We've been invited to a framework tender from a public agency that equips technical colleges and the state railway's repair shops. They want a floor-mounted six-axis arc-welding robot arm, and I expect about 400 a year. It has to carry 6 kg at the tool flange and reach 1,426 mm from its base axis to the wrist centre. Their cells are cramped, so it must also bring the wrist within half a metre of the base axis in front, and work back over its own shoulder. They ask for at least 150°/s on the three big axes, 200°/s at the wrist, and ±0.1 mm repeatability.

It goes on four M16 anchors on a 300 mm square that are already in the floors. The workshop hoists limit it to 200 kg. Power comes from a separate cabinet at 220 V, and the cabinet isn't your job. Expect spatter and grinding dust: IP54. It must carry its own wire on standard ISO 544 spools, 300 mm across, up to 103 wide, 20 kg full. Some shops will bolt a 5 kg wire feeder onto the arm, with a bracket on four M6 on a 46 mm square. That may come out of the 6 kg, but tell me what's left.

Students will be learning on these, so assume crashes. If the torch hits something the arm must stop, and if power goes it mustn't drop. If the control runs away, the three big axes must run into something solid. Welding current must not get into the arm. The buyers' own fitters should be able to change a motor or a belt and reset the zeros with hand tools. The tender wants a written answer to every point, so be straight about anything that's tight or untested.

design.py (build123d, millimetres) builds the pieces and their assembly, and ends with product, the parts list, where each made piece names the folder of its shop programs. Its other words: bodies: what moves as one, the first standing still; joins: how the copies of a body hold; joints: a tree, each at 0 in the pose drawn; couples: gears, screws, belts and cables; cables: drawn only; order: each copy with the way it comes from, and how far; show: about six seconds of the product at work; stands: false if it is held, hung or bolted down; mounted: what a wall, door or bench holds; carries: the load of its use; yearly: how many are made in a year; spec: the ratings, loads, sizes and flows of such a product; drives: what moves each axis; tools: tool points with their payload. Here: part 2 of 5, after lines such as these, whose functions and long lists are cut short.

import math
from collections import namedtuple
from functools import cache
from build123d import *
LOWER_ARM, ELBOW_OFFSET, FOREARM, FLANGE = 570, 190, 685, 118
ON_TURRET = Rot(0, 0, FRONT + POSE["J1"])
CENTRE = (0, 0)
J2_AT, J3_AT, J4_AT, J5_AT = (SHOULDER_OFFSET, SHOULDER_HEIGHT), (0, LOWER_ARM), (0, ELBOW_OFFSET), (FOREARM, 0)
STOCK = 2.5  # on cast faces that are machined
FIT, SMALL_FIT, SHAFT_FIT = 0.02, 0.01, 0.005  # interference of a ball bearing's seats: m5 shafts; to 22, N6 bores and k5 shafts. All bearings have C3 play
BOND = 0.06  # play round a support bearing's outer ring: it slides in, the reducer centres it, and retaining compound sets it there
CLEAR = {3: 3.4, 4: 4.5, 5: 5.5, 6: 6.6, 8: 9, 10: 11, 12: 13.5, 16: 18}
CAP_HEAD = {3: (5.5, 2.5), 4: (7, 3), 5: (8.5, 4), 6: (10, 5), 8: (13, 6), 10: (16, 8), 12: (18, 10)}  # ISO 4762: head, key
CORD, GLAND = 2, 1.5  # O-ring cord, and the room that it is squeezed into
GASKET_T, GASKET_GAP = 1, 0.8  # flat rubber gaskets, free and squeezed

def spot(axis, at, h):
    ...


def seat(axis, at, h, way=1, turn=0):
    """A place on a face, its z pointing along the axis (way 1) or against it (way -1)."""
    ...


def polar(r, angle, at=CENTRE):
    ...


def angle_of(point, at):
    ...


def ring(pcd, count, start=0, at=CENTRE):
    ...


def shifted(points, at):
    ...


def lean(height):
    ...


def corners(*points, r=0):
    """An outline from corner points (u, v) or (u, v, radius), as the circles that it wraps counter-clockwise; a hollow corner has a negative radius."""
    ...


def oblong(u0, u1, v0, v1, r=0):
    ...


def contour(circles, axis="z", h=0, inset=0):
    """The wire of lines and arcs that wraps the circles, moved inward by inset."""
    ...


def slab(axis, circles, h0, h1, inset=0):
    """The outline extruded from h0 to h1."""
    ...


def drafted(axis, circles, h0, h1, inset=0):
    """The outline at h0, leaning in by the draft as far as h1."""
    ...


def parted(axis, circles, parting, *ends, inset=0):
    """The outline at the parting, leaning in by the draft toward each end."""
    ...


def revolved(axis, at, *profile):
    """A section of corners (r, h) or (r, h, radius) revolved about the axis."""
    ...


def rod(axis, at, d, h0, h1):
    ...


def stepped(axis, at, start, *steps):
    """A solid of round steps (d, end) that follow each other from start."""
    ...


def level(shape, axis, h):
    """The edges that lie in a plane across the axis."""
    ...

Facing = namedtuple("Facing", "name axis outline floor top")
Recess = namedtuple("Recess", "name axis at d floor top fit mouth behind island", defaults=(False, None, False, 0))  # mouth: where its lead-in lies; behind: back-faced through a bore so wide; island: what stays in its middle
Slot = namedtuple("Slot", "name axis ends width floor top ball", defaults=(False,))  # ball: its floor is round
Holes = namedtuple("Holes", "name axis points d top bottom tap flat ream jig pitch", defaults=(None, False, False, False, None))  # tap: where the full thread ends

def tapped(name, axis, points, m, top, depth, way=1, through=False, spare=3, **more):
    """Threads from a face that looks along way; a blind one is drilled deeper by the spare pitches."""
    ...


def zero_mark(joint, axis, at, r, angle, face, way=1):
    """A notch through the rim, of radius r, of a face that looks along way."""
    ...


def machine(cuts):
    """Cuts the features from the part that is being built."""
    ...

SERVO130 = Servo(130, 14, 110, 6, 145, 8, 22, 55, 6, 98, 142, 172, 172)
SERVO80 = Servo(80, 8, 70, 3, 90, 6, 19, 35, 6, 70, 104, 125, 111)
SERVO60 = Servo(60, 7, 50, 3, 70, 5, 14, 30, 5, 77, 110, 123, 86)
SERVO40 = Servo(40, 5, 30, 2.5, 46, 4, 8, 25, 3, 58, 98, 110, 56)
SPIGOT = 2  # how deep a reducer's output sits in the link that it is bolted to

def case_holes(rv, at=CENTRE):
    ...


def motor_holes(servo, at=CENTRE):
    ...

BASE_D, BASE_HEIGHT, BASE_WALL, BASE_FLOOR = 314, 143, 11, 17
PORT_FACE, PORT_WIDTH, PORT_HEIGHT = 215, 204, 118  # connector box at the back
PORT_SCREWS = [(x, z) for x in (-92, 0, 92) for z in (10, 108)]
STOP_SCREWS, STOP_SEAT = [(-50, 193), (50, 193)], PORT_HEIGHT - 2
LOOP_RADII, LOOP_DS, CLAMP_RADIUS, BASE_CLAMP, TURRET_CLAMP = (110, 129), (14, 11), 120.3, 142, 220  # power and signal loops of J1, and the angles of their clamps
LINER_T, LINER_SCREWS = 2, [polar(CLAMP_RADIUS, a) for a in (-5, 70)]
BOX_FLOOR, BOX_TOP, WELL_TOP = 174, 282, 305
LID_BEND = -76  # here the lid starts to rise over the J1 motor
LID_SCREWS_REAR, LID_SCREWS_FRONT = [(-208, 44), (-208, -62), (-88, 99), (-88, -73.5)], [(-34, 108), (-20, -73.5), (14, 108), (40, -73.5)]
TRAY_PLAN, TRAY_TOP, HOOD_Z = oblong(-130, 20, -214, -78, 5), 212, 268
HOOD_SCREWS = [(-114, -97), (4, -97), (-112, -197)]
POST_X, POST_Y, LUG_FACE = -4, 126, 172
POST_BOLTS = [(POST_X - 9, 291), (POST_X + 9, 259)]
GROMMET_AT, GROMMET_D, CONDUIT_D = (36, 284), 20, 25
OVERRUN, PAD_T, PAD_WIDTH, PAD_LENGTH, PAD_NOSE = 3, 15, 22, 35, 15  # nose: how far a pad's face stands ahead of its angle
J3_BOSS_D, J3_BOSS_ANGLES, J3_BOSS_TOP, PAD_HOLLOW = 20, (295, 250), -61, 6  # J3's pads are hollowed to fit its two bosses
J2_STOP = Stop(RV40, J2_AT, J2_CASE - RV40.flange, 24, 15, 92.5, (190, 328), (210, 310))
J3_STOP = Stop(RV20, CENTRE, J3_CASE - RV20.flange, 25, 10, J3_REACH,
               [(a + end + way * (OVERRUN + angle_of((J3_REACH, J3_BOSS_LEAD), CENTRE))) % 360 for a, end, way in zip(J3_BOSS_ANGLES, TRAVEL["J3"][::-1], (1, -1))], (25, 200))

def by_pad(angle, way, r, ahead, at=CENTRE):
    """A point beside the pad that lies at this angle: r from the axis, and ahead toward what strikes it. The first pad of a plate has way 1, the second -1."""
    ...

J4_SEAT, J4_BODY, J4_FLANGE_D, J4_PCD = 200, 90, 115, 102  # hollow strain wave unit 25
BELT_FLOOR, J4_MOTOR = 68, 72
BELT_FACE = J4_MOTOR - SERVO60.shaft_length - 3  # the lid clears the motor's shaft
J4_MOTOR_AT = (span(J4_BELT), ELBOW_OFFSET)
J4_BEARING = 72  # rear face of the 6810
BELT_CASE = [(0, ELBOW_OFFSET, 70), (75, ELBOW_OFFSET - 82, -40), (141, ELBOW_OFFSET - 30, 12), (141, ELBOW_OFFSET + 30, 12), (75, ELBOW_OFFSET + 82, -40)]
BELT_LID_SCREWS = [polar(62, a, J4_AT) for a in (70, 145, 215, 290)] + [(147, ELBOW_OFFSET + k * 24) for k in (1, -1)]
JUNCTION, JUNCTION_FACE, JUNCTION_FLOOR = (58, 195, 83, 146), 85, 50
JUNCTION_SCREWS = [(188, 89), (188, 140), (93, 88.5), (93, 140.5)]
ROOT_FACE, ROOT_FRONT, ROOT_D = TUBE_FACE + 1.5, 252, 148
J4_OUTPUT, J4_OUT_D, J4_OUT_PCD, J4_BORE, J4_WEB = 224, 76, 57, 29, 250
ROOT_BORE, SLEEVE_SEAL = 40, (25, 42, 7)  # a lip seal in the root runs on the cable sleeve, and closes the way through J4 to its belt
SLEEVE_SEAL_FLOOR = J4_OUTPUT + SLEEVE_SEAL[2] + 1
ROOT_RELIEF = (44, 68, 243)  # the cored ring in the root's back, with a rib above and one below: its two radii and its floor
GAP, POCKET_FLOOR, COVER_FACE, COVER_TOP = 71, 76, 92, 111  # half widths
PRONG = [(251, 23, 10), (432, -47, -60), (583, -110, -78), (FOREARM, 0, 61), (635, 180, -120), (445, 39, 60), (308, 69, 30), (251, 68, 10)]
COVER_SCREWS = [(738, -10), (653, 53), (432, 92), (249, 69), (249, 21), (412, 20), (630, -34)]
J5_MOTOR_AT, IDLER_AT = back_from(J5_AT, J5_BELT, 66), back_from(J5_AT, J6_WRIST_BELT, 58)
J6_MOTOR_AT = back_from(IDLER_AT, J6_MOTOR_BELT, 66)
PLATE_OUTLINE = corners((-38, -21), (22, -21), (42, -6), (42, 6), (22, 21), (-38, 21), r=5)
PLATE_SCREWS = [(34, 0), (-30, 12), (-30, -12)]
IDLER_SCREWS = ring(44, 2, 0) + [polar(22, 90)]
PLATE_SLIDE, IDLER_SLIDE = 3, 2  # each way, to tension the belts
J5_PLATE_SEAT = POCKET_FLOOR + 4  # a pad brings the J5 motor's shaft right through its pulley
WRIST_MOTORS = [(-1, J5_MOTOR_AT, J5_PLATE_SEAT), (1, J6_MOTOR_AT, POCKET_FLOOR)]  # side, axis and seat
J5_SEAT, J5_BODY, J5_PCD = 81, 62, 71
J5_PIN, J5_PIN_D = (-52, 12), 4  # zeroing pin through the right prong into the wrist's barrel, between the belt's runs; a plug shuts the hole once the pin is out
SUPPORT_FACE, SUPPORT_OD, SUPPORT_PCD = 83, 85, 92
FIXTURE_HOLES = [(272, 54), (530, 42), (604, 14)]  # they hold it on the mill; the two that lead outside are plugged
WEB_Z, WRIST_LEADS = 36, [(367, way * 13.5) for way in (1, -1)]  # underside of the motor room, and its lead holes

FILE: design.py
PLUG_CLAMP_AT, PLUG_BOSS_Z, CLAMP_SPACER, SENSOR_CLIP_AT = (318, 0), WEB_Z - 3, 10, (445, 34)
PLUG_CLAMP_Z = PLUG_BOSS_Z - CLAMP_SPACER


def prong_room(way, y0, y1):
    """The belt room of a prong, less the screw bosses."""
    return slab("y", PRONG, way * y0, way * y1, 8) - [rod("y", at, 15, way * (y0 - 1), way * (y1 + 1)) for at in COVER_SCREWS]


@cache
def forearm_casting():
    web = corners((240, -38), (350, -24, 600), (445, -13, 600), (530, -15, 500), (614, -29, 4), (618, 0), (450, 45), (240, 45))
    band = corners((244, 12), (436, 12), (612, -38), (618, -5), (450, 46), (244, 46))
    with BuildPart() as arm:
        add(parted("y", PRONG, 0, -COVER_FACE - STOCK, COVER_FACE + STOCK, inset=-lean(COVER_FACE)))
        add(slab("y", corners((230, -80), (760, -80), (760, 120), (500, 120), (470, 92), (470, WEB_Z, 10), (230, WEB_Z)), -GAP, GAP), mode=Mode.SUBTRACT)
        add([drafted("y", web, way * 55, way * 64) for way in (1, -1)] + [slab("y", band, way * 60, way * (GAP + 1), 2.5) for way in (1, -1)])
        add(revolved("x", CENTRE, (0, ROOT_FACE - 5), (ROOT_D / 2, ROOT_FACE - 5), (ROOT_D / 2 - 0.5, ROOT_FRONT, 4), (0, ROOT_FRONT)) & parted("y", oblong(ROOT_FACE - STOCK - 1.5, 300, -99, 99), 0, -90, 90))
        add(rod("z", PLUG_CLAMP_AT, 16, PLUG_BOSS_Z, WEB_Z + 1))
        hub, rim, floor = ROOT_RELIEF
        ribs = [slab("x", oblong(-5, 5, 0, 80), 200, 250), slab("x", oblong(-14, 14, -80, 0), 200, 250)]
        add(revolved("x", CENTRE, (hub, 210), (rim, 210), (rim, floor, 4), (hub, floor, 4)) - ribs, mode=Mode.SUBTRACT)
        add(slab("y", corners((258, 42), (464, 42), (464, 91), (440, 94), (308, 94), (258, 74), r=5), -68, 68), mode=Mode.SUBTRACT)  # motor room
        add([prong_room(way, POCKET_FLOOR + 1.5, COVER_FACE + 5) for way in (1, -1)], mode=Mode.SUBTRACT)
        add([rod("y", J5_AT, 88, -GAP - 2, -J5_SEAT - STOCK), rod("y", J5_AT, 98, GAP + 2, SUPPORT_FACE + STOCK)])
        add([rod("y", J5_AT, J5_BODY - 2 * STOCK, -100, -60), rod("y", J5_AT, SUPPORT_OD - 10, 60, 100), rod("x", CENTRE, 35, 210, 256)], mode=Mode.SUBTRACT)
        add(slab("y", shifted(PLATE_OUTLINE, J5_MOTOR_AT), -GAP - 2, -J5_PLATE_SEAT - 1.5))
        add([slab("y", shifted(oblong(-24, 24, -23.5, 23, 4), at), way * 60, way * 90) for at, way in ((J5_MOTOR_AT, -1), (J6_MOTOR_AT, 1))], mode=Mode.SUBTRACT)
    return arm.part


FOREARM_CUTS = [
    *[Holes("fixture holes", "y", FIXTURE_HOLES, 5.5, way * (POCKET_FLOOR + 1.5), way * 59, jig=True) for way in (1, -1)],
    Facing("root face", "x", oblong(-90, 90, -90, 90), ROOT_FACE, ROOT_FACE - STOCK - 2),
    Recess("J4 output seat", "x", CENTRE, J4_OUT_D, J4_OUTPUT, ROOT_FACE - 1, True, ROOT_FACE),
    Holes("J4 output screws", "x", ring(J4_OUT_PCD, 12, 15), CLEAR[4], J4_OUTPUT, ROOT_FRONT + 1),
    Recess("conduit bore", "x", CENTRE, ROOT_BORE, ROOT_FRONT + 1, J4_OUTPUT - 1),
    Recess("sleeve seal seat", "x", CENTRE, SLEEVE_SEAL[1], SLEEVE_SEAL_FLOOR, J4_OUTPUT - 1, True, J4_OUTPUT),
    Recess("J4 screw seat", "x", CENTRE, 68, J4_WEB, J4_WEB + 4, behind=ROOT_BORE),
    *[cut for way, motor, floor in WRIST_MOTORS for cut in (
        Facing("cover face", "y", oblong(225, 765, -80, 120), way * COVER_FACE, way * (COVER_FACE + STOCK + 1)),
        tapped("cover screws", "y", COVER_SCREWS, 4, way * COVER_FACE, 10, way),
        Facing("motor plate seat", "y", shifted([(x + math.copysign(PLATE_SLIDE - 1.5, x), z, r + 2) for x, z, r in PLATE_OUTLINE], motor), way * floor, way * COVER_FACE),
        tapped("motor plate screws", "y", shifted(PLATE_SCREWS, motor), 4, way * floor, floor - 66, way, True))],
    zero_mark("J4", "x", CENTRE, ROOT_D / 2, 90, ROOT_FACE, -1),
    Holes("J5 zeroing hole", "y", shifted([J5_PIN], J5_AT), J5_PIN_D, -POCKET_FLOOR - 1.5, -GAP + 1, ream=True),
    tapped("plug clamp screw", "z", [PLUG_CLAMP_AT], 4, PLUG_BOSS_Z, 9, -1, True, jig=True),
    tapped("sensor lead clip screw", "z", [SENSOR_CLIP_AT], 5, WEB_Z, 6, -1, True, jig=True),
    Holes("lead holes", "z", WRIST_LEADS, GROMMET_D, WEB_Z, WEB_Z + 7, jig=True),
    Recess("J5 unit seat", "y", J5_AT, 90, -J5_SEAT, -J5_SEAT - STOCK - 1),
    Recess("J5 unit pilot", "y", J5_AT, J5_BODY, -GAP + 1, -J5_SEAT - 1, True, -J5_SEAT),
    tapped("J5 unit screws", "y", ring(J5_PCD, 6, 30, J5_AT), 4, -J5_SEAT, J5_SEAT - GAP, -1, True),
    Recess("bearing ring seat", "y", J5_AT, 99, SUPPORT_FACE, COVER_FACE + 1),
    Recess("6813 seat", "y", J5_AT, SUPPORT_OD + BOND, SUPPORT_FACE - 10, SUPPORT_FACE + 1, True, SUPPORT_FACE),
    Recess("6813 shoulder", "y", J5_AT, SUPPORT_OD - 5, GAP - 1, SUPPORT_FACE - 9),
    tapped("bearing ring screws", "y", ring(SUPPORT_PCD, 4, 45, J5_AT), 3, SUPPORT_FACE, 7),
    Recess("idler seat", "y", IDLER_AT, 56.5 + 2 * IDLER_SLIDE, POCKET_FLOOR, COVER_FACE + 1),
    Recess("idler opening", "y", IDLER_AT, 25 + 2 * IDLER_SLIDE, 60, POCKET_FLOOR + 1),
    tapped("idler screws", "y", shifted(IDLER_SCREWS, IDLER_AT), 4, POCKET_FLOOR, 12),
]


def make_forearm():
    with BuildPart() as arm:
        add(forearm_casting())
        machine(FOREARM_CUTS)
    return arm.part


COVER_SEAT = COVER_FACE + 6  # where the cover's screws bear


@cache
def cover_casting(way):
    lip, edge = COVER_FACE + 7.5, 9
    turns = [math.radians(a) for a in (0, 22, 45, 66, 82)]
    crown = [(lip - 1, 2.6)] + [(COVER_TOP - edge * (math.sin(turns[-1]) - math.sin(a)), 3 + edge * (1 - math.cos(a))) for a in turns]
    with BuildPart() as cover:
        add(drafted("y", PRONG, way * (COVER_FACE - 2), way * lip))
        add(Solid.make_loft([contour(PRONG, "y", way * y, inset) for y, inset in crown]))
        add([revolved("y", at, (0, way * (lip - 0.5)), (5.5, way * (lip - 0.5)), (9, way * (COVER_TOP + 1)), (0, way * (COVER_TOP + 1))) for at in COVER_SCREWS], mode=Mode.SUBTRACT)
        room = Solid.make_loft([contour(PRONG, "y", way * y, inset) for y, inset in ((COVER_FACE - 3, 7), (COVER_TOP - 7, 7.6), (COVER_TOP - 4, 10.5))], ruled=True)
        add(room - [revolved("y", at, (0, way * (COVER_FACE - 4)), (7, way * (COVER_FACE - 4)), (12, way * COVER_TOP), (0, way * COVER_TOP)) for at in COVER_SCREWS], mode=Mode.SUBTRACT)
    return cover.part


def cover_cuts(way):
    return [
        Facing("joint face", "y", oblong(225, 765, -80, 120), way * (COVER_FACE + GASKET_GAP), way * (COVER_FACE - 3)),
        Holes("screw holes", "y", COVER_SCREWS, CLEAR[4], way * (COVER_FACE + GASKET_GAP), way * (COVER_SEAT + 2)),
        Holes("screw seats", "y", COVER_SCREWS, 9, way * (COVER_SEAT + 1), way * COVER_SEAT, flat=True),
    ]


def make_left_cover():
    with BuildPart() as cover:
        add(cover_casting(1))
        machine(cover_cuts(1))
    return cover.part


def make_right_cover():
    with BuildPart() as cover:
        add(mirror(cover_casting(1), Plane.XZ, mode=Mode.PRIVATE))
        machine(cover_cuts(-1))
    return cover.part


# ---------------------------------------------------------------- wrist body
WRIST_HALF, NOSE_D, NOSE_FACE = GAP - 3, 106, 80  # the prongs' inner faces stay as cast
J5_OUTPUT, J5_OUT_D, OUT_PCD, J5_WEB = 50, 48, 27, 40
J6_PILOT, J6_PCD = 70, 92
CARTRIDGE_SEAT, CARTRIDGE_PILOT, JOURNAL, CARTRIDGE_PCD = 60, 40, 65, 52
WRIST_PLUGS = [("x", (0, 10), -65.3), ("z", (-22, 0), -54)]  # the mitre gears' grease inlet at the back, and their outlet below


WRIST_RELIEF = 98  # the barrel's ends are dished


def faceted(*sections):
    """A loft along the wrist through ten-sided sections: x, and half the height, width, top flat and side flat."""
    def facets(top, side, flat, cheek):
        return corners((side + 1, 0, 0), (side, cheek), (flat, top), (-flat, top), (-side, cheek), (-side - 1, 0, 0), (-side, -cheek), (-flat, -top), (flat, -top), (side, -cheek), r=3)

    return Solid.make_loft([contour(facets(*sizes), "x", x) for x, sizes in sections], ruled=True)


def gear_room(grow=0):
    sections = ((-58.5 - grow, (29, 29, 16, 15)), (-33, (47, 35.5, 20, 28)), (46, (47, 35.5, 20, 28)), (54, (27, 26, 13, 13)))
    return faceted(*[(x, [size + grow * k for size, k in zip(sizes, (1, 1, 0.4, 0.4))]) for x, sizes in sections])


@cache
def wrist_casting():
    end, nose = WRIST_HALF + STOCK + 2, NOSE_FACE + STOCK + 2
    with BuildPart() as wrist:
        add(faceted((-66, (33.5, 35.5, 20, 18)), (-36, (54, 47, 23, 27)), (52, (54, 47, 23, 27)), (62, (44, 40, 19, 22))))
        add(revolved("y", CENTRE, (0, -end), (58, -end), (58, -64, 4), (46.5, -42, 20), (46.5, 42, 20), (58, 64, 4), (58, end), (0, end)))
        add(revolved("x", CENTRE, (0, 10), (NOSE_D / 2 - 5, 10), (NOSE_D / 2, 45, 60), (NOSE_D / 2, nose), (0, nose)))
        add(parted("z", oblong(-65.5, nose - 1, 1 - end, end - 1), 0, -70, 70), mode=Mode.INTERSECT)
        add([gear_room(), rod("x", CENTRE, J6_PILOT - 2 * STOCK, 40, 90)], mode=Mode.SUBTRACT)
        add([stepped("y", CENTRE, 0, (CARTRIDGE_PILOT - 5, CARTRIDGE_SEAT + STOCK), (WRIST_RELIEF - 2 * STOCK, 80)),
             stepped("y", CENTRE, -80, (WRIST_RELIEF, -CARTRIDGE_SEAT), (J5_BODY - 2, -J5_OUTPUT - SPIGOT - STOCK))], mode=Mode.SUBTRACT)
    return wrist.part


WRIST_CUTS = [
    *[Facing("barrel end", "y", oblong(-70, 70, -70, 70), way * WRIST_HALF, way * (WRIST_HALF + STOCK + 2)) for way in (1, -1)],
    Recess("J5 unit room", "y", CENTRE, J5_BODY + 3, -J5_OUTPUT - SPIGOT, -WRIST_HALF - 1),
    Recess("J5 output seat", "y", CENTRE, J5_OUT_D, -J5_OUTPUT, -J5_OUTPUT - SPIGOT - 1, True, -J5_OUTPUT - SPIGOT),
    Holes("J5 output screws", "y", ring(OUT_PCD, 6), CLEAR[5], -J5_OUTPUT, -28),
    Recess("journal seat", "y", CENTRE, WRIST_RELIEF, CARTRIDGE_SEAT, WRIST_HALF + 1),
    Recess("cartridge O-ring step", "y", CENTRE, CARTRIDGE_PILOT + 2 * CORD + 1, CARTRIDGE_SEAT - GLAND, CARTRIDGE_SEAT + 1),
    Recess("cartridge pilot", "y", CENTRE, CARTRIDGE_PILOT, 26, CARTRIDGE_SEAT, True, CARTRIDGE_SEAT - GLAND),
    Holes("J5 screw seat", "y", [CENTRE], 38, -26, -J5_WEB, flat=True),
    tapped("cartridge screws", "y", ring(CARTRIDGE_PCD, 6, 30), 4, CARTRIDGE_SEAT, 11),
    Facing("nose face", "x", oblong(-65, 65, -65, 65), NOSE_FACE, NOSE_FACE + STOCK + 2),
    Recess("J6 unit O-ring step", "x", CENTRE, J6_PILOT + 2 * CORD + 1, NOSE_FACE - GLAND, NOSE_FACE + 1),
    Recess("J6 unit pilot", "x", CENTRE, J6_PILOT, 48, NOSE_FACE, True, NOSE_FACE - GLAND),
    Holes("J5 zeroing hole", "y", [J5_PIN], J5_PIN_D, -WRIST_HALF, -WRIST_HALF + 5),
    *[tapped("grease plug", axis, [at], 10, face, 8, -1, True, jig=True, pitch=1) for axis, at, face in WRIST_PLUGS],
    tapped("J6 unit screws", "x", ring(J6_PCD, 8, 22.5), 4, NOSE_FACE, 11),
]


def make_wrist_body():
    with BuildPart() as wrist:
        add(wrist_casting())
        machine(WRIST_CUTS)
    return wrist.part


# ---------------------------------------------------------------- sheet metal
Sheet = namedtuple("Sheet", "t plane panel cuts", defaults=((),))  # plane: the underside of the first panel; bends have an inner radius of t
Panel = namedtuple("Panel", "outline holes flaps rim", defaults=((), (), 0))  # holes: ((u, v), d) or an outline; rim: a gasket keeps only so much of its edge, and an eye round each hole
Flap = namedtuple("Flap", "p q angle panel")  # bent along the edge p to q; its panel is measured outward from the bend, and along it from p


def edge_place(flap):
    return Pos(*flap.p) * Rot(0, 0, math.degrees(math.atan2(flap.q[1] - flap.p[1], flap.q[0] - flap.p[0])) - 90)


def flap_place(t, flap):
    pivot = 2 * t if flap.angle > 0 else -t
    return edge_place(flap) * Pos(0, 0, pivot) * Rot(0, -flap.angle, 0) * Pos(0, 0, -pivot)

def panel_face(panel):
    holes = [Wire.make_circle(hole[1] / 2, Plane(Pos(*hole[0]))) if isinstance(hole, tuple) else contour(hole) for hole in panel.holes]
    if panel.rim:
        eyes = [Face(Wire.make_circle(d / 2 + 4.5, Plane(Pos(*at)))) for at, d in panel.holes]
        holes.append(Face(contour(panel.outline, inset=panel.rim)).cut(*eyes).faces()[0].outer_wire())
    return Face(contour(panel.outline), holes)


def panel_solids(t, panel, place):
    solids = [Solid.extrude(panel_face(panel), (0, 0, t)).moved(place)]
    for flap in panel.flaps:
        section = Face(contour(oblong(0, math.dist(flap.p, flap.q), 0, t), "x"))
        pivot = Axis((0, 0, 2 * t if flap.angle > 0 else -t), (0, -math.copysign(1, flap.angle), 0))
        solids += [Solid.revolve(section, abs(flap.angle), pivot).moved(place * edge_place(flap)), *panel_solids(t, flap.panel, place * flap_place(t, flap))]
    return solids


def in_place(solids):
    """The same solids, with their places worked into their shapes."""
    return [solid.located(Location()).transform_shape(Plane(solid.location).reverse_transform) for solid in solids]


def folded(sheet):
    with BuildPart() as part:
        add(in_place(panel_solids(sheet.t, sheet.panel, sheet.plane.location)))
        if sheet.cuts:
            machine(sheet.cuts)
    return part.part


def sheet_plane(axis, h):
    """The plane whose two coordinates are those of a place across the axis; on "y" it faces -y."""
    return Plane(seat(axis, CENTRE, h, -1 if axis == "y" else 1))


def round_holes(points, d):
    return [(at, d) for at in points]


def disc(at, d):
    """A round outline."""
    return [(at[0] - 0.005, at[1], d / 2), (at[0] + 0.005, at[1], d / 2)]


def slot(at, d, play):
    return [(at[0] - play, at[1], d / 2), (at[0] + play, at[1], d / 2)]


LID_T, LID_ANGLE, LID_LEFT, LID_RIGHT = 2, 42, 116, -82
LID_SLOPE = (WELL_TOP - BOX_TOP - 3 * LID_T * (1 - math.cos(math.radians(LID_ANGLE)))) / math.sin(math.radians(LID_ANGLE))
LID_FRONT = LID_BEND + 3 * LID_T * math.sin(math.radians(LID_ANGLE)) + LID_SLOPE * math.cos(math.radians(LID_ANGLE))
LID_WIDTH = LID_LEFT - LID_RIGHT
LID_TONGUE = corners(*shifted([(LID_FRONT, LID_RIGHT), (72, LID_RIGHT, 6), (72, 89.5, 7), (50, 103, 2), (50, LID_LEFT, 3), (LID_FRONT, LID_LEFT)], (-LID_FRONT, -LID_RIGHT)))
TURRET_LID = Sheet(LID_T, sheet_plane("z", BOX_TOP), Panel(
    corners((-218, LID_RIGHT, 4), (LID_BEND, LID_RIGHT), (LID_BEND, LID_LEFT), (-218, 58, 4)), round_holes(LID_SCREWS_REAR, CLEAR[4]),
    [Flap((LID_BEND, LID_RIGHT), (LID_BEND, LID_LEFT), LID_ANGLE, Panel(oblong(0, LID_SLOPE, 0, LID_WIDTH), (), [
        Flap((LID_SLOPE, 0), (LID_SLOPE, LID_WIDTH), -LID_ANGLE, Panel(LID_TONGUE, round_holes(shifted(LID_SCREWS_FRONT, (-LID_FRONT, -LID_RIGHT)), CLEAR[4])))]))]))

HOOD_T, HOOD_EDGES, CONDUIT_AT, CONDUIT_HOLE = 1.5, (-127, 17, -211, -86), (-22, -172), 40


def hood_flap(p, q):
    drop, length = HOOD_Z - HOOD_T - TRAY_TOP - 1, math.dist(p, q)
    return Flap(p, q, -90, Panel(corners((0, 0), (drop, 0, 2), (drop, length, 2), (0, length))))


def hood_panel(x0, x1, y0, y1, relief=2):
    top = corners((x0, y1), (x0, y0 + relief), (x0 + relief, y0 + relief), (x0 + relief, y0), (x1 - relief, y0), (x1 - relief, y0 + relief), (x1, y0 + relief), (x1, y1))
    return Panel(top, round_holes(HOOD_SCREWS, CLEAR[4]) + [(CONDUIT_AT, CONDUIT_HOLE)],
                 [hood_flap((x0 + relief, y0), (x1 - relief, y0)), hood_flap((x0, y1), (x0, y0 + relief)), hood_flap((x1, y0 + relief), (x1, y1))])


CABLE_HOOD = Sheet(HOOD_T, sheet_plane("z", HOOD_Z), hood_panel(*HOOD_EDGES))

Socket = namedtuple("Socket", "at pitch turn")  # heavy-duty panel housings, their screws pitch x 32 apart: size 16B (four modules) for power, 10B for signals
PORT_T, SOCKETS = 4, [Socket((27, 40), 103, 90), Socket((-62, PORT_HEIGHT / 2), 83, 0)]


def socket_holes(socket):
    return [(x, way * socket.pitch / 2) for x in (-16, 16) for way in (-1, 1)]


def on_plate(socket, points):
    """Points of a socket, as they lie on the connector plate."""
    return shifted([(v, u, *r) if socket.turn else (u, v, *r) for u, v, *r in points], socket.at)


def socket_opening(socket):
    half = (socket.pitch - 17) / 2
    return corners(*on_plate(socket, [(-17.5, -half), (17.5, -half), (17.5, half), (-17.5, half)]), r=3)


SOCKET_SCREWS = [at for socket in SOCKETS for at in on_plate(socket, socket_holes(socket))]
BOARD_SIZE, BOARD_T, BOARD_AT, STANDOFF = (52, 32), 1.6, (-9, 82), 10
BOARD_HOLES, BOARD_PLUGS = [(x, y) for x in (-22, 22) for y in (-12, 12)], [(-20, -1.25), (20, 1.25)]  # pin 1 of the plug to the encoders, and of that from the cell
BOARD_SCREWS, PLATE_EARTH = shifted(BOARD_HOLES, BOARD_AT), (30, 92)
CELL_AT, HOLDER_D = (61, 82), 22  # the encoders' cell lies in a sealed holder, and is changed from outside with both cables plugged in
PORT_OUTLINE = oblong(-PORT_WIDTH / 2 + 1, PORT_WIDTH / 2 - 1, 2, STOP_SEAT - 0.5, 5)
CONNECTOR_PLATE = Sheet(PORT_T, sheet_plane("y", PORT_FACE + PORT_T), Panel(
    PORT_OUTLINE, round_holes(PORT_SCREWS, CLEAR[5]) + [(CELL_AT, HOLDER_D + 0.4)] + [socket_opening(socket) for socket in SOCKETS]),
    [tapped("socket screws", "y", SOCKET_SCREWS, 4, PORT_FACE + PORT_T, PORT_T, 1, True, jig=True), tapped("board standoffs", "y", BOARD_SCREWS, 3, PORT_FACE + PORT_T, PORT_T, 1, True, jig=True),
     tapped("earth screw", "y", [PLATE_EARTH], 4, PORT_FACE + PORT_T, PORT_T, 1, True, jig=True)])

BELT_LID_T, SLEEVE_D, SLEEVE_FLANGE = 3, 29, 3.5
SLEEVE_SCREWS = ring(48, 3, 90, J4_AT)
BELT_LID = Sheet(BELT_LID_T, sheet_plane("x", BELT_FACE - BELT_LID_T), Panel(BELT_CASE, round_holes(BELT_LID_SCREWS, CLEAR[4]) + [(J4_AT, SLEEVE_D + 0.4)]),
                 [tapped("sleeve screws", "x", SLEEVE_SCREWS, 3, BELT_FACE, BELT_LID_T, 1, True, jig=True)])
PLATE_T, NUT_PLATE_T = 4, 5
NUT_PLATE = Sheet(NUT_PLATE_T, sheet_plane("x", BELT_FLOOR - NUT_PLATE_T), Panel(shifted(oblong(-30, 30, -30, 30, 6), J4_MOTOR_AT), [(J4_MOTOR_AT, 46)]),
                  [tapped("motor screws", "x", motor_holes(SERVO60, J4_MOTOR_AT), 5, BELT_FLOOR, NUT_PLATE_T, 1, True, jig=True)])
MOTOR_PLATE = Sheet(PLATE_T, sheet_plane("z", 0), Panel(PLATE_OUTLINE, [(CENTRE, SERVO40.pilot + 0.2)] + [slot(at, CLEAR[4], PLATE_SLIDE) for at in PLATE_SCREWS]),
                    [tapped("motor screws", "z", motor_holes(SERVO40), 4, PLATE_T, PLATE_T, 1, True, jig=True)])
RING_T = 2
BEARING_RING = Sheet(RING_T, sheet_plane("y", SUPPORT_FACE + RING_T), Panel(disc(J5_AT, 98), round_holes(ring(SUPPORT_PCD, 4, 45, J5_AT), CLEAR[3]) + [(J5_AT, SUPPORT_OD - 5)]))
HARNESS_LINER = Sheet(LINER_T, sheet_plane("z", BASE_FLOOR), Panel(disc(CENTRE, 272), [(CENTRE, 208)] + round_holes([*LINER_SCREWS, polar(CLAMP_RADIUS, BASE_CLAMP)], CLEAR[4])))  # the J1 loops roll on it


def gasket(axis, middle, outline, screws, m, rim):
    return Sheet(GASKET_T, sheet_plane(axis, middle).offset(-GASKET_T / 2), Panel(outline, round_holes(screws, CLEAR[m]), rim=rim))


PORT_GASKET = gasket("y", PORT_FACE - GASKET_GAP / 2, PORT_OUTLINE, PORT_SCREWS, 5, 9)
JUNCTION_GASKET = gasket("y", JUNCTION_FACE - GASKET_GAP / 2, oblong(*JUNCTION, 6), JUNCTION_SCREWS, 4, 8)
BELT_LID_GASKET = gasket("x", BELT_FACE + GASKET_GAP / 2, BELT_CASE, BELT_LID_SCREWS, 4, 8)
COVER_GASKET = gasket("y", 0, PRONG, COVER_SCREWS, 4, 7)

# J1 stop: the turret's lug meets a buffer on the middle finger, which bears the drive's peak (6.2 kN) without a set. In a runaway (250 J) the finger bends at about 13 kN
# over 20 mm, which spares lug, screws and reducer, and the block is renewed
BUFFER_D, BUFFER_LENGTH, BUFFER_STUD, BUFFER_AT = 20, 10, 8, (168, 133)
STOP_T, STOP_HALF = 25, 10
STOP_SIDE = [(STOP_HALF, 158, 1), (STOP_HALF, 225, 8), (35, 225, 8), (35, 179, 3), (65, 179, 3), (65, 250, 12)]
STOP_BLOCK = Sheet(STOP_T, sheet_plane("z", STOP_SEAT), Panel(corners(*STOP_SIDE, *[(-x, y, r) for x, y, r in STOP_SIDE[::-1]])), [
    Holes("screw holes", "z", STOP_SCREWS, CLEAR[12], STOP_SEAT + STOP_T, STOP_SEAT - 0.5, jig=True), tapped("buffer thread", "x", [BUFFER_AT], 6, STOP_HALF, 2 * STOP_HALF, 1, True, jig=True)])

PAD_PIN_D, PAD_PIN_LENGTH, PAD_PINS = 3, 12, [(0, -6), (0, 6)]
PLATE_PIN_HOLES, PAD_PIN_HOLES = [Holes("pin holes", "z", PAD_PINS, PAD_PIN_D, 0, way * (PAD_PIN_LENGTH / 2 + 0.5), jig=True) for way in (-1, 1)]
J3_PAD_HOLLOW = Slot("hollow", "z", [(-PAD_T, 0), (PAD_T, 0)], J3_BOSS_D, PAD_LENGTH - PAD_HOLLOW, PAD_LENGTH + 0.5, ball=True)


def stop_screws(stop, under=True):
    """The case screws that hold the stop plate, or the others."""
    return [at for at in case_holes(stop.rv, stop.at) if (stop.screws[0] < angle_of(at, stop.at) < stop.screws[1]) == under]


def pad_seats(stop):
    return [Plane(spot("y", by_pad(a, way, stop.reach, PAD_NOSE - PAD_LENGTH, stop.at), stop.face - stop.t + PAD_T / 2), (0, 1, 0), spot("y", by_pad(a, way, 0, 1), 0)).location for a, way in zip(stop.ears, (1, -1))]


def stop_sheet(stop):
    """J2's plate is a sector with a pocket for each screw's head; J3's is a block on a low foot."""
    inner, outer, back, top = stop.rv.pilot / 2 + 0.3, stop.rv.od / 2 + 1, PAD_LENGTH - PAD_NOSE, stop.face - stop.t

    def corner(k, r, radius):
        """Where the seat of pad k meets the circle of radius r."""
        return *by_pad(stop.ears[k], 1 - 2 * k, math.sqrt(r ** 2 - (back + radius) ** 2), -back - radius, stop.at), radius

    tip, cuts = math.hypot(stop.reach + PAD_WIDTH / 2, back + 2), [Holes("screw holes", "y", stop_screws(stop), CLEAR[stop.rv.m], stop.face - stop.head, stop.face + 0.5)]
    if stop is J2_STOP:
        rim = [corner(0, inner + 2.1, 2), corner(0, tip, 2), (*stop.at, outer), corner(1, tip, 2), corner(1, inner + 2.1, 2)]
        cuts += [Facing("top", "y", shifted(oblong(-110, 110, -110, 0), stop.at), top, top - 2)]
        cuts += [Slot("head pocket", "y", [polar(r, angle_of(at, stop.at), stop.at) for r in (inner - 10, stop.rv.pcd / 2 - 1)], 16, stop.face - stop.head, top - 0.5) for at in stop_screws(stop)]
    else:
        toes = [(*polar((inner + outer) / 2 + 0.1, a, stop.at), (outer - inner) / 2) for a in stop.screws]
        rim = [toes[0], (*stop.at, outer), corner(0, outer + 1.6, -1.5), corner(0, tip, 2), corner(1, tip, 2), corner(1, outer + 1.6, -1.5), (*stop.at, outer), toes[1]]
        cuts += [Recess("foot", "y", stop.at, 2 * outer + 4, stop.face - stop.head, top - 1)]
    return Sheet(STOP_T, sheet_plane("y", stop.face), Panel([*rim, (*stop.at, -inner)]), cuts)


def stop_plate(stop):
    with BuildPart() as plate:
        add(folded(stop_sheet(stop)))
        with Locations(*pad_seats(stop)):
            machine([PLATE_PIN_HOLES])
    return plate.part


def stop_pad(*cuts):
    with BuildPart() as pad:
        with BuildSketch():
            Rectangle(PAD_T, PAD_WIDTH)
        extrude(amount=PAD_LENGTH)
        if cuts:
            machine(cuts)
    return pad.part


POST_SECTION, POST_WALL, POST_RADIUS, POST_ENDS, POST_SLEEVE = (50, 40), 3, 4.5, (246, 574), (16, 2.5)
PLATE_Y, HUB_AT = POST_Y + POST_SECTION[1], (-20, 530)
SLEEVE_TOP = PLATE_Y + 1  # the post's sleeves stand proud, so that the bolts bear on them alone
GUIDE_AT, GUIDE_PILOT, GUIDE_SQUARE, GUIDE_T, GUIDE_SCREWS, SPINDLE_SPIGOT = (66, 39), 50, 70, 6, ring(76, 2, 135), 16
TAB_BEND, TAB_LENGTH = ((284, 557), (247, 627)), 104
GUIDE_TAB = Flap(*TAB_BEND, 90, Panel(corners((0, 0), (TAB_LENGTH, 0, 4), (TAB_LENGTH, math.dist(*TAB_BEND), 4), (0, math.dist(*TAB_BEND))),
                                      [(GUIDE_AT, GUIDE_PILOT + 0.4)] + round_holes(shifted(GUIDE_SCREWS, GUIDE_AT), CLEAR[4])))
SPOOL_PLATE = Sheet(PLATE_T, Plane((0, PLATE_Y, 0), (-1, 0, 0), (0, 1, 0)), Panel(  # its u runs backward
    corners((-30, 488), (30, 488, 20), GUIDE_TAB.p, GUIDE_TAB.q, (75, 581, 20), (-30, 581)), [((-HUB_AT[0], HUB_AT[1]), SPINDLE_SPIGOT + 0.2)],
    [GUIDE_TAB, Flap((-30, 581), (-30, 488), -90, Panel(corners((0, 0), (16, 0, 3), (44, 62, 8), (44, 93, 4), (0, 93))))]))
ON_TAB = ON_TURRET * SPOOL_PLATE.plane.location * flap_place(PLATE_T, GUIDE_TAB)


def make_turret_lid():
    return folded(TURRET_LID)


def make_cable_hood():
    return folded(CABLE_HOOD)


def make_connector_plate():
    return folded(CONNECTOR_PLATE)


def make_belt_lid():
    return folded(BELT_LID)


def make_nut_plate():
    return folded(NUT_PLATE)


def make_motor_plate():
    return folded(MOTOR_PLATE)


def make_bearing_ring():
    return folded(BEARING_RING)


def make_harness_liner():
    return folded(HARNESS_LINER)


def make_port_gasket():
    return folded(PORT_GASKET)


def make_junction_gasket():
    return folded(JUNCTION_GASKET)


def make_belt_lid_gasket():
    return folded(BELT_LID_GASKET)


def make_cover_gasket():
    return folded(COVER_GASKET)


def make_stop_block():
    return folded(STOP_BLOCK)


def make_j2_stop_plate():
    return stop_plate(J2_STOP)


def make_j3_stop_plate():
    return stop_plate(J3_STOP)


def make_j2_stop_pad():
    return stop_pad(PAD_PIN_HOLES)


def make_j3_stop_pad():
    return stop_pad(PAD_PIN_HOLES, J3_PAD_HOLLOW)


def make_spool_plate():
    return folded(SPOOL_PLATE)


POST_CUTS = [Holes("sleeve holes", "y", POST_BOLTS, POST_SLEEVE[0] + 0.2, PLATE_Y, POST_Y - 1, jig=True), Holes("spare holes", "y", [(POST_X + 4, 305), (POST_X - 7, 270)], 8, PLATE_Y, PLATE_Y - POST_WALL - 1, jig=True)]


def make_spool_post():
    with BuildPart() as post:
        with BuildSketch(Plane.XY.offset(POST_ENDS[0])):
            with Locations((POST_X, POST_Y + POST_SECTION[1] / 2)):
                RectangleRounded(*POST_SECTION, POST_RADIUS)
                RectangleRounded(*[side - 2 * POST_WALL for side in POST_SECTION], POST_RADIUS - POST_WALL, mode=Mode.SUBTRACT)
        extrude(amount=POST_ENDS[1] - POST_ENDS[0])
        machine(POST_CUTS)
    return post.part


def make_post_sleeve():  # keeps the bolt from crushing the post
    return make_washer(POST_SLEEVE[0] - 2 * POST_SLEEVE[1], POST_SLEEVE[0], SLEEVE_TOP - POST_Y)


# ---------------------------------------------------------------- turned pieces, each along z from z = start; steps are (d, end)
Turned = namedtuple("Turned", "start outside inside cuts", defaults=((), ()))
SLIP, PIN_PLAY = 0.03, 0.024  # off a shaft that slides into its seat, and off an e7 pin


def turned_line(start, steps, side):
    """The corners (r, z) of the outside (side 1) or the bore (side -1), each edge that stands out broken by a chamfer."""
    points, far = [], 1000 * -side
    for (before, begin), (d, end), (after, _) in zip([(far, start), *steps], steps, [*steps[1:], (far, 0)]):
        for other, z, way in ((before, begin, 1), (after, end, -1)):
            size = min(0.5, side * (d - other) / 2 - 0.2, (end - begin) / 3)
            points += [(d / 2 - side * size, z), (d / 2, z + way * size)][::way] if size > 0.05 else [(d / 2, z)]
    return points


def lathe_part(piece):
    outside = turned_line(piece.start, piece.outside, 1)
    inside = turned_line(piece.start, piece.inside, -1) if piece.inside else [(0, piece.start), (0, piece.outside[-1][1])]
    with BuildPart() as part:
        with BuildSketch(Plane.XZ):
            Polygon(*outside, *inside[::-1], align=None)
        revolve(axis=Axis.Z)
        if piece.cuts:
            machine(piece.cuts)
    return part.part


KEY, KEY_LENGTH, KEY_DEPTH = 3, 10, 1.8  # DIN 6885 A 3 x 3 x 10; also on the 8 mm shafts, whose pulleys are those of the wrist motors


def keyseat(d, z):
    """On the +x side of a shaft, its middle at z."""
    return Slot("keyseat", "x", [(0, z + way * (KEY_LENGTH - KEY) / 2) for way in (-1, 1)], KEY, d / 2 - KEY_DEPTH, d / 2 + 0.5)


J4_INPUT, J4_IN_D, J4_IN_PCD, J4_PULLEY_FACE = J4_SEAT - 34.5, 42, 35.5, 50
J4_SHAFT = Turned(J4_PULLEY_FACE, [(50 - SLIP, J4_BEARING - 3), (53, J4_BEARING), (50 + FIT, J4_BEARING + 8), (49.4, J4_INPUT + 4)], [(42.5, J4_INPUT - 5), (J4_BORE, J4_INPUT), (J4_IN_D, J4_INPUT + 4)],
                  [Holes("screw holes", "z", ring(J4_IN_PCD, 6), CLEAR[3], J4_INPUT, J4_INPUT - 6), keyseat(50, J4_PULLEY_FACE + 9)])
INNER_PULLEY, OUTER_PULLEY, PULLEY_LENGTH = POCKET_FLOOR + PLATE_T, POCKET_FLOOR + PLATE_T + 12.5, 12.5
SHAFT_END, GEAR_BACK, GEAR_TOE = OUTER_PULLEY + PULLEY_LENGTH, 36, 15
CARTRIDGE_WEB, BEVEL_BEARINGS = 76, (GEAR_BACK, 70)
CARTRIDGE = Turned(GEAR_BACK, [(CARTRIDGE_PILOT - SLIP, CARTRIDGE_SEAT), (JOURNAL + FIT, SUPPORT_FACE)], [(22 - SMALL_FIT, GEAR_BACK + 6), (19, BEVEL_BEARINGS[1]), (22 - SMALL_FIT, SUPPORT_FACE)],
                   [Holes("screw holes", "z", ring(CARTRIDGE_PCD, 6, 30), CLEAR[4], SUPPORT_FACE, CARTRIDGE_SEAT - 0.5), Holes("counterbores", "z", ring(CARTRIDGE_PCD, 6, 30), 8, SUPPORT_FACE, CARTRIDGE_WEB, flat=True)])
BEVEL_SHAFT = Turned(GEAR_TOE, [(10 - SLIP, GEAR_BACK), (10 + SHAFT_FIT, BEVEL_BEARINGS[1] + 6), (12, OUTER_PULLEY), (8 - SLIP, SHAFT_END)], (),
                     [keyseat(10, GEAR_BACK - 9), keyseat(8, OUTER_PULLEY + 6)])
IDLER_BEARINGS = (57, INNER_PULLEY - 5)
IDLER_SEAT = Turned(IDLER_BEARINGS[0], [(24, POCKET_FLOOR), (56, INNER_PULLEY)], [(16 - SMALL_FIT, IDLER_BEARINGS[0] + 5), (14, IDLER_BEARINGS[1]), (16 - SMALL_FIT, INNER_PULLEY)],
                    [Slot("tensioning slot", "z", [(u - IDLER_SLIDE, -v), (u + IDLER_SLIDE, -v)], 5, POCKET_FLOOR - 0.5, INNER_PULLEY + 0.5) for u, v in IDLER_SCREWS])
IDLER_SHAFT = Turned(IDLER_BEARINGS[0] - 2, [(10.4, IDLER_BEARINGS[0]), (8 + SHAFT_FIT, INNER_PULLEY), (8 - SLIP, SHAFT_END)], (),
                     [keyseat(8, z + 6) for z in (INNER_PULLEY, OUTER_PULLEY)])
J6_OUTPUT, J6_OUT_D, FLANGE_WEB, TOOL_PCD, TOOL_RECESS = 106, 60, 111, 70, 45
TOOL_SCREWS, TOOL_PIN, TOOL_PIN_D, TOOL_PIN_LENGTH, J6_MARK = ring(TOOL_PCD, 6, 15), polar(33.5, 45), 4, 20, -22.5
TOOL_FLANGE = Turned(J6_OUTPUT - SPIGOT, [(80, FLANGE)], [(J6_OUT_D, J6_OUTPUT), (12, FLANGE_WEB), (TOOL_RECESS, FLANGE)], [  # tool face: 45 H7 recess, 4 H7 pin hole, six M4, right through
    Holes("screw holes", "z", ring(OUT_PCD, 6), CLEAR[5], FLANGE_WEB, J6_OUTPUT - 1), tapped("tool screws", "z", TOOL_SCREWS, 4, FLANGE, FLANGE - J6_OUTPUT + SPIGOT, 1, True),
    Holes("pin hole", "z", [TOOL_PIN], TOOL_PIN_D, FLANGE, J6_OUTPUT - SPIGOT - 1, ream=True), zero_mark("J6", "z", CENTRE, 40.5, J6_MARK, J6_OUTPUT - SPIGOT, -1)])
# A disc, bushes on the screws and a ceramic pin keep the welding current out of the arm
ADAPTER_BACK, DISC_BORE, BUSH_SHANK, BUSH_COLLAR = FLANGE + 3, 38, 6, 1.5
INSULATING_DISC = Turned(FLANGE - 4, [(TOOL_RECESS - SLIP, FLANGE), (80, ADAPTER_BACK)], [(DISC_BORE, ADAPTER_BACK)], [Holes("screw and pin holes", "z", [*TOOL_SCREWS, TOOL_PIN], CLEAR[4], ADAPTER_BACK, FLANGE - 0.5, jig=True)])
ADAPTER_FACE, ADAPTER_WEB, SENSOR_SEAT, SENSOR_SPIGOT = 142, 128, 126, 50
SET_SCREW_Z, GROOVE_DEPTH, GROOVE_OFFSET = 134, 2.5, 0.5  # four cone points bear on the near flank of the spigot's groove, and draw the sensor's shoulder onto the adapter
SET_SCREW_SIDES = [(axis, way) for axis in "xy" for way in (1, -1)]
SENSOR_ADAPTER = Turned(FLANGE, [(DISC_BORE - SLIP, ADAPTER_BACK), (83, ADAPTER_FACE)], [(30, SENSOR_SEAT), (SENSOR_SPIGOT, ADAPTER_FACE)], [
    Holes("screw holes", "z", TOOL_SCREWS, BUSH_SHANK, ADAPTER_FACE, ADAPTER_BACK - 0.5), Holes("counterbores", "z", TOOL_SCREWS, 9, ADAPTER_FACE, ADAPTER_WEB - BUSH_COLLAR, flat=True),
    Holes("pin hole", "z", [TOOL_PIN], TOOL_PIN_D, ADAPTER_FACE, ADAPTER_BACK - 1, ream=True),
    *[tapped("set screw", axis, [(0, SET_SCREW_Z)], 5, way * 41.5, 17, way, True, jig=True) for axis, way in SET_SCREW_SIDES]])
COVER_BACK, HUB_BACK, HUB_FLANGE, HUB_END, SPOOL_BORE = PLATE_Y + PLATE_T + 6, 186, 192, 294, 50
SPOOL_ROOM, DRIVE_PIN_AT = 104.5, polar(44.5, 160)  # ISO 544 wire spools: 300 across, 100 to 103 wide, bore 50.5, a 10 mm drive hole at 44.5
KNOB_STOP, KNOB_DISC, KNOB_FACE = HUB_END - 6, HUB_FLANGE + SPOOL_ROOM, HUB_FLANGE + SPOOL_ROOM + 12  # the knob is tightened on the spindle's shoulder, so the turning hub can't undo it
COVER_PCD, SPINDLE_THREAD, DRAG_THREAD = 38, 12, 16
# The spool's drag brake has a nut of its own under the knob: 105 N and 0.5 N m as set, 1 N m two turns further in
DRAG_T, SPRING_D, SPRING_WIRE, SPRING_FREE, SPRING_FITTED, SPRING_WASHER_T, DRAG_NUT_T = 1.5, 28, 3, 25, 21, 3, 8
DRAG_NUT = KNOB_STOP - 1 - DRAG_NUT_T
DRAG_FLOOR, JOURNAL_END = DRAG_NUT - SPRING_WASHER_T - SPRING_FITTED - DRAG_T, DRAG_NUT - 12
SPINDLE = Turned(PLATE_Y, [(SPINDLE_SPIGOT, PLATE_Y + PLATE_T), (50, COVER_BACK), (26, HUB_BACK), (19.8, JOURNAL_END), (DRAG_THREAD, KNOB_STOP), (SPINDLE_THREAD, KNOB_FACE - 1)], (),
                 [tapped("cover screws", "z", ring(COVER_PCD, 3), 4, COVER_BACK, 6, 1, True, jig=True)])
RELIEFS = {SPINDLE_THREAD: (9.4, KNOB_STOP, KNOB_STOP + 3.5), DRAG_THREAD: (13, JOURNAL_END, JOURNAL_END + 3.8)}  # of the spindle's threads: d, from, to
SPOOL_HUB = Turned(HUB_BACK, [(110, HUB_FLANGE), (SPOOL_BORE, HUB_END)], [(20, DRAG_FLOOR), (36, HUB_END)], [tapped("drive pin", "z", [DRIVE_PIN_AT], 6, HUB_BACK, HUB_FLANGE - HUB_BACK, -1, True, jig=True)])
KNOB_D, KNOB_LOBES, HANDLE_AT, HANDLE_STUD = 76, 8, polar(31, 20), KNOB_FACE - KNOB_DISC
KNOB_FLUTES = ring(102, KNOB_LOBES, 20 + 180 / KNOB_LOBES)
SPOOL_KNOB = Turned(KNOB_STOP, [(30, KNOB_DISC), (KNOB_D, KNOB_FACE)], (), [
    *[Recess("flute", "z", at, 36, KNOB_DISC - 0.5, KNOB_FACE + 1) for at in KNOB_FLUTES],
    tapped("spindle thread", "z", [CENTRE], SPINDLE_THREAD, KNOB_FACE, KNOB_FACE - KNOB_STOP, 1, True, jig=True), tapped("handle", "z", [HANDLE_AT], 6, KNOB_FACE, HANDLE_STUD, 1, True, jig=True)])
GUIDE_FACE = PLATE_T + 4
WIRE_GUIDE = Turned(-GUIDE_T - 18, [(14, -GUIDE_T), (92, 0), (GUIDE_PILOT, GUIDE_FACE)], [(5, GUIDE_FACE)], [
    *[Slot("flat", "z", [polar(end, side + 90, polar(GUIDE_SQUARE / 2 + 8, side)) for end in (-32, 32)], 16, 0.5, -GUIDE_T - 0.5) for side in range(0, 360, 90)],
    tapped("screws", "z", GUIDE_SCREWS, 4, 0, GUIDE_T, 1, True, jig=True)])


def make_j4_shaft():
    return lathe_part(J4_SHAFT)


def make_bevel_cartridge():
    return lathe_part(CARTRIDGE)


def make_bevel_shaft():
    return lathe_part(BEVEL_SHAFT)


def make_idler_seat():
    return lathe_part(IDLER_SEAT)


def make_idler_shaft():
    return lathe_part(IDLER_SHAFT)


def make_tool_flange():
    return lathe_part(TOOL_FLANGE)


def make_insulating_disc():
    return lathe_part(INSULATING_DISC)


def make_sensor_adapter():
    return lathe_part(SENSOR_ADAPTER)


def make_spool_spindle():
    with BuildPart() as spindle:
        add(lathe_part(SPINDLE))
        add([rod("z", CENTRE, m + 1, *relief[1:]) - rod("z", CENTRE, *relief) for m, relief in RELIEFS.items()], mode=Mode.SUBTRACT)
    return spindle.part


def make_spool_hub():
    return lathe_part(SPOOL_HUB)


def make_drag_spring():
    return make_washer(SPRING_D - 2 * SPRING_WIRE, SPRING_D, SPRING_FITTED)


def make_spool_knob():
    return lathe_part(SPOOL_KNOB)


def make_wire_guide():
    return lathe_part(WIRE_GUIDE)


# ---------------------------------------------------------------- other made pieces
SLEEVE_FACE = BELT_FACE - BELT_LID_T - SLEEVE_FLANGE
SLEEVE_BACK, SLEEVE_END, SLEEVE_RIM, SLEEVE_WALL, SLEEVE_O_RING = SLEEVE_FACE + SLEEVE_FLANGE, SLEEVE_SEAL_FLOOR + 5, 29, 2, 34
SLEEVE_BORE = [(SLEEVE_D / 2 + 0.5, SLEEVE_FACE), (SLEEVE_D / 2 - SLEEVE_WALL, SLEEVE_FACE + 2.5, 3), (SLEEVE_SEAL[0] / 2 - SLEEVE_WALL, SLEEVE_END)]
SLEEVE_GROOVE = [(SLEEVE_O_RING / 2 + r, SLEEVE_BACK - depth) for r, depth in ((2.7, 0), (2.6, GLAND), (-0.1, GLAND), (-0.2, 0))]
SLEEVE_SKIN = [(SLEEVE_RIM, SLEEVE_FACE), (SLEEVE_RIM, SLEEVE_BACK), *SLEEVE_GROOVE, (SLEEVE_D / 2, SLEEVE_BACK), (SLEEVE_SEAL[0] / 2, SLEEVE_END - 3), (SLEEVE_SEAL[0] / 2 - 1.2, SLEEVE_END)]  # its nose leads into the seal


def sleeve_holes():
    return [rod("x", at, CLEAR[3], SLEEVE_FACE, SLEEVE_BACK) for at in SLEEVE_SCREWS]


def make_cable_sleeve():  # keeps the wrist's leads off the fast hollow shaft
    with BuildPart() as sleeve:
        add(revolved("x", J4_AT, *SLEEVE_SKIN, *SLEEVE_BORE[::-1]))
        add(sleeve_holes(), mode=Mode.SUBTRACT)
    return sleeve.part


SPOOL_COVER_D, SPOOL_COVER_RIM, SPOOL_COVER_WALL, WIRE_GAP, WIRE_GAP_FLOOR = 324, 296, 3, (110, 214), 200  # the wire pays off from under the spool

COVER_STEP, COVER_SHOULDER = (64, 2.5), (159, 7)  # radius and height of the step round the hub, and of the dish's edge: the largest spool, 305 across, turns 2.8 clear of it


def spool_cover_body(wall=0):
    """The cup as a solid, along z; with wall, the room inside it."""
    (step, rise), (shoulder, dish), back, past = COVER_STEP, COVER_SHOULDER, COVER_BACK + wall, 1 if wall else 0
    return revolved("z", CENTRE, (0, back), (step - wall / 3, back, 5 - wall), (step + 4 - wall / 3, back + rise, 2 + wall), (shoulder - wall, back + dish, 13 - wall),
                    (SPOOL_COVER_D / 2 - wall + 0.03 * past, SPOOL_COVER_RIM + past), (0, SPOOL_COVER_RIM + past))


def wire_gap():
    """Where the wall is open for the wire, toward the guide."""
    sector = corners(polar(100, WIRE_GAP[0]), polar(290, WIRE_GAP[0]), polar(290, WIRE_GAP[1]), polar(100, WIRE_GAP[1]))
    gap = Solid.make_loft([contour(sector, "z", WIRE_GAP_FLOOR, 8), contour(sector, "z", SPOOL_COVER_RIM + 2)], ruled=True)
    return gap.fillet(10, sorted(level(gap, "z", WIRE_GAP_FLOOR), key=lambda e: e.center().length)[-2:])


def spool_cover_holes():
    return [rod("z", at, d, COVER_BACK, COVER_BACK + SPOOL_COVER_WALL + 1) for at, d in [(CENTRE, 27), *round_holes(ring(COVER_PCD, 3), CLEAR[4])]]


def make_spool_cover():
    with BuildPart() as cover:
        add(spool_cover_body())
        add([spool_cover_body(SPOOL_COVER_WALL), wire_gap(), *spool_cover_holes()], mode=Mode.SUBTRACT)
    return cover.part


def make_battery_board():
    with BuildPart() as board:
        with BuildSketch():
            Rectangle(*BOARD_SIZE)
            with Locations(*BOARD_HOLES):
                Circle(1.6, mode=Mode.SUBTRACT)
        extrude(amount=BOARD_T)
    return board.part


# ---------------------------------------------------------------- bought: servo motors, with the mounting face on z = 0, the shaft toward -z and the sockets toward +x
AIR = 0.3  # between the fixed and the turning parts of a bought unit
GEAR_SCREW_DEPTH, TIE_BOLTS = 17, range(28, 360, 90)


def rotor_steps(servo, gap=0):
    return [(servo.shaft + 2 * gap, servo.flange + 6 - gap), (0.5 * servo.frame + 2 * gap, servo.stator - 10 + gap), (servo.shaft + 2 * gap, servo.stator + 10 - gap),
            (0.55 * servo.frame + 2 * gap, servo.stator + 16 + gap), (0.5 * servo.shaft + 2 * gap, servo.length - 8 + gap)]


def rotor_room(servo):
    return stepped("z", CENTRE, -10, *rotor_steps(servo, AIR))


def servo_sockets(servo):
    """Where the power and brake lead and the encoder lead are plugged in; the smallest motor has a flying lead out of its cap."""
    r = servo.frame / 2
    return {130: [(r + 7, 14, 134), (r + 7, -14, 134)], 80: [(r + 12, 0, 50), (r + 12, 0, 96)], 60: [(r + 7, 0, 88), (r + 7, 0, 104)], 40: [(0, -8, servo.length + 2)]}[servo.frame]


def socket_blocks(servo, rear):
    if servo is SERVO40:
        return [rod("z", (x, y), 10, servo.length - 1, z) for x, y, z in servo_sockets(servo) if rear]
    size = {130: 11, 80: 10, 60: 6.5}[servo.frame]
    return [slab("x", oblong(y - size, y + size, z - min(size, 7), z + min(size, 7), 2), x - 26 if servo is SERVO130 else servo.frame / 2 - 2, x) for x, y, z in servo_sockets(servo) if (z > servo.stator) == rear]


def square_body(servo, z0, z1, inset=0):
    """A length of the square frame, its corners fluted for the mounting screws."""
    r = servo.frame / 2 - inset
    body = slab("z", oblong(-r, r, -r, r, 0.1 * servo.frame), z0, z1)
    flute = CAP_HEAD[servo.m][0] / 2 + 0.8
    return body - [slab("z", [(*at, flute), (2 * at[0], 2 * at[1], flute + 6)], z0 - 1, z1 + 1) for at in motor_holes(servo)]


def make_servo_stator(servo):
    r = servo.frame / 2
    with BuildPart() as stator:
        add(slab("z", corners(*[(a * u, b * v) for a, b, way in ((1, 1, 1), (-1, 1, -1), (-1, -1, 1), (1, -1, -1)) for u, v in [(r, 0.82 * r), (0.82 * r, r)][::way]]) if servo is SERVO130
                 else oblong(-r, r, -r, r, 0.07 * servo.frame), 0, servo.flange))
        add(revolved("z", CENTRE, (0, 1), (servo.pilot / 2, 1), (servo.pilot / 2, 0.5 - servo.pilot_length), (servo.pilot / 2 - 0.5, -servo.pilot_length), (0, -servo.pilot_length)))
        if servo is SERVO130:
            add(rod("z", CENTRE, 124, servo.flange, servo.stator))
            add([slab("z", [(*polar(55, a), 11), (*polar(66, a), 6.5)], servo.flange, 86) for a in TIE_BOLTS])  # tie bolt bosses
            add([slab("z", [(*polar(55, a), 3.5), (*polar(63, a), 2)], servo.flange, 78) for side in range(0, 360, 90) for a in (side - 24, side - 15)])  # ribs
        else:
            add([square_body(servo, servo.flange, servo.stator, 0.3), *socket_blocks(servo, False)])
        add([rotor_room(servo), *[rod("z", at, CLEAR[servo.m], -0.1, servo.flange + 0.1) for at in motor_holes(servo)]], mode=Mode.SUBTRACT)
    return stator.part


def make_servo_brake(servo):
    """The rear of the motor: brake, encoder and cap."""
    with BuildPart() as rear:
        if servo is SERVO130:
            with BuildSketch(Plane.XY.offset(servo.stator)):
                Circle(56)
                for bolt in TIE_BOLTS:  # cooling fins, in a group between each two tie bolts
                    with PolarLocations(58, 11, bolt + 15, 66):
                        Rectangle(10, 2.6)
            extrude(amount=28)
            add(revolved("z", CENTRE, (0, 125), (56, 125), (55.5, 134, 1), (47, 134), (46.5, servo.brake, 1), (38.5, servo.brake), (37.5, servo.length, 4), (0, servo.length)))
            add(slab("z", [(0, 0, 36), (40, 0, 12)], servo.brake - 1, servo.length - 1))  # the encoder's lead-out
        else:
            add(square_body(servo, servo.stator, servo.brake))
            add(revolved("z", CENTRE, (0, servo.brake - 1), (0.46 * servo.frame, servo.brake - 1), (0.44 * servo.frame, servo.length, 3), (0, servo.length)))
            add([rod("z", at, CAP_HEAD[servo.m][0] + 1.6, servo.stator, servo.length + 1) for at in motor_holes(servo)], mode=Mode.SUBTRACT)
        add(socket_blocks(servo, True))
        add(rotor_room(servo), mode=Mode.SUBTRACT)
    return rear.part


SERVO_HEADS = {130: [(*polar(66, a), 86) for a in TIE_BOLTS] + [(*polar(42.3, a), SERVO130.brake) for a in (55, 140, 235, 305)] + [(*polar(51, a), 134) for a in (100, 190, 280)],
               **{servo.frame: [(*at, servo.brake) for start in (30, 60) for at in ring(servo.frame + 2.5, 4, start)] for servo in (SERVO80, SERVO60)}}


def make_servo_screw_head(d):
    """The bright head of one of the screws that hold a motor together."""
    with BuildPart() as head:
        add(revolved("z", CENTRE, (0, 0), (d / 2, 0), (d / 2, 0.6 * d, 0.1 * d), (0, 0.6 * d)))
        with BuildSketch(Plane.XY.offset(0.6 * d)):
            RegularPolygon(0.23 * d, 6, major_radius=False)
        extrude(amount=-0.3 * d, mode=Mode.SUBTRACT)
    return head.part


def key_bar(shaft, key, z0, z1, play=0):
    """A DIN 6885 key, width h9, on the +x side of its shaft; with play, the way for it in a hub, width D10."""
    return slab("z", oblong(0, shaft / 2 + 0.4 * key + 4 * play, -key / 2 - play, key / 2 + play), z0, z1)


def make_servo_rotor(servo):
    with BuildPart() as rotor:
        add(stepped("z", CENTRE, -servo.shaft_length, *rotor_steps(servo)))
        chamfer(rotor.edges().group_by(Axis.Z)[0], 0.5)
        add(key_bar(servo.shaft, servo.key, 2 - servo.shaft_length, -11 if servo.frame >= 80 else -6))
        if servo.frame >= 80:
            add(rod("z", CENTRE, 6, -servo.shaft_length, GEAR_SCREW_DEPTH - servo.shaft_length), mode=Mode.SUBTRACT)
    return rotor.part


# ---------------------------------------------------------------- bought: cycloidal reducers, with the case's seat on z = 0 and the output toward +z; teeth not drawn
OUTPUT_THREAD = 20


def carrier_steps(rv, gap=0):
    return [(rv.out_d - 8 + 2 * gap, -rv.pilot_length + 4), (rv.out_d + 2 * gap, gap), (rv.out_d - 14 + 2 * gap, rv.flange - gap), (rv.out_d + 2 * gap, rv.out + gap)]


def make_cycloid_case(rv):
    with BuildPart() as case:
        add(stepped("z", CENTRE, -rv.pilot_length, (rv.pilot, 0), (rv.od, rv.flange), (rv.pilot, rv.body)))
        chamfer(case.edges().filter_by(GeomType.CIRCLE).filter_by(lambda e: e.radius > rv.od / 2 - 1 or e.center().Z > rv.body - 1), 0.8)
        add([stepped("z", CENTRE, -rv.pilot_length - 6, *carrier_steps(rv, AIR)), *[rod("z", at, CLEAR[rv.m], -1, rv.flange + 1) for at in case_holes(rv)]], mode=Mode.SUBTRACT)
    return case.part
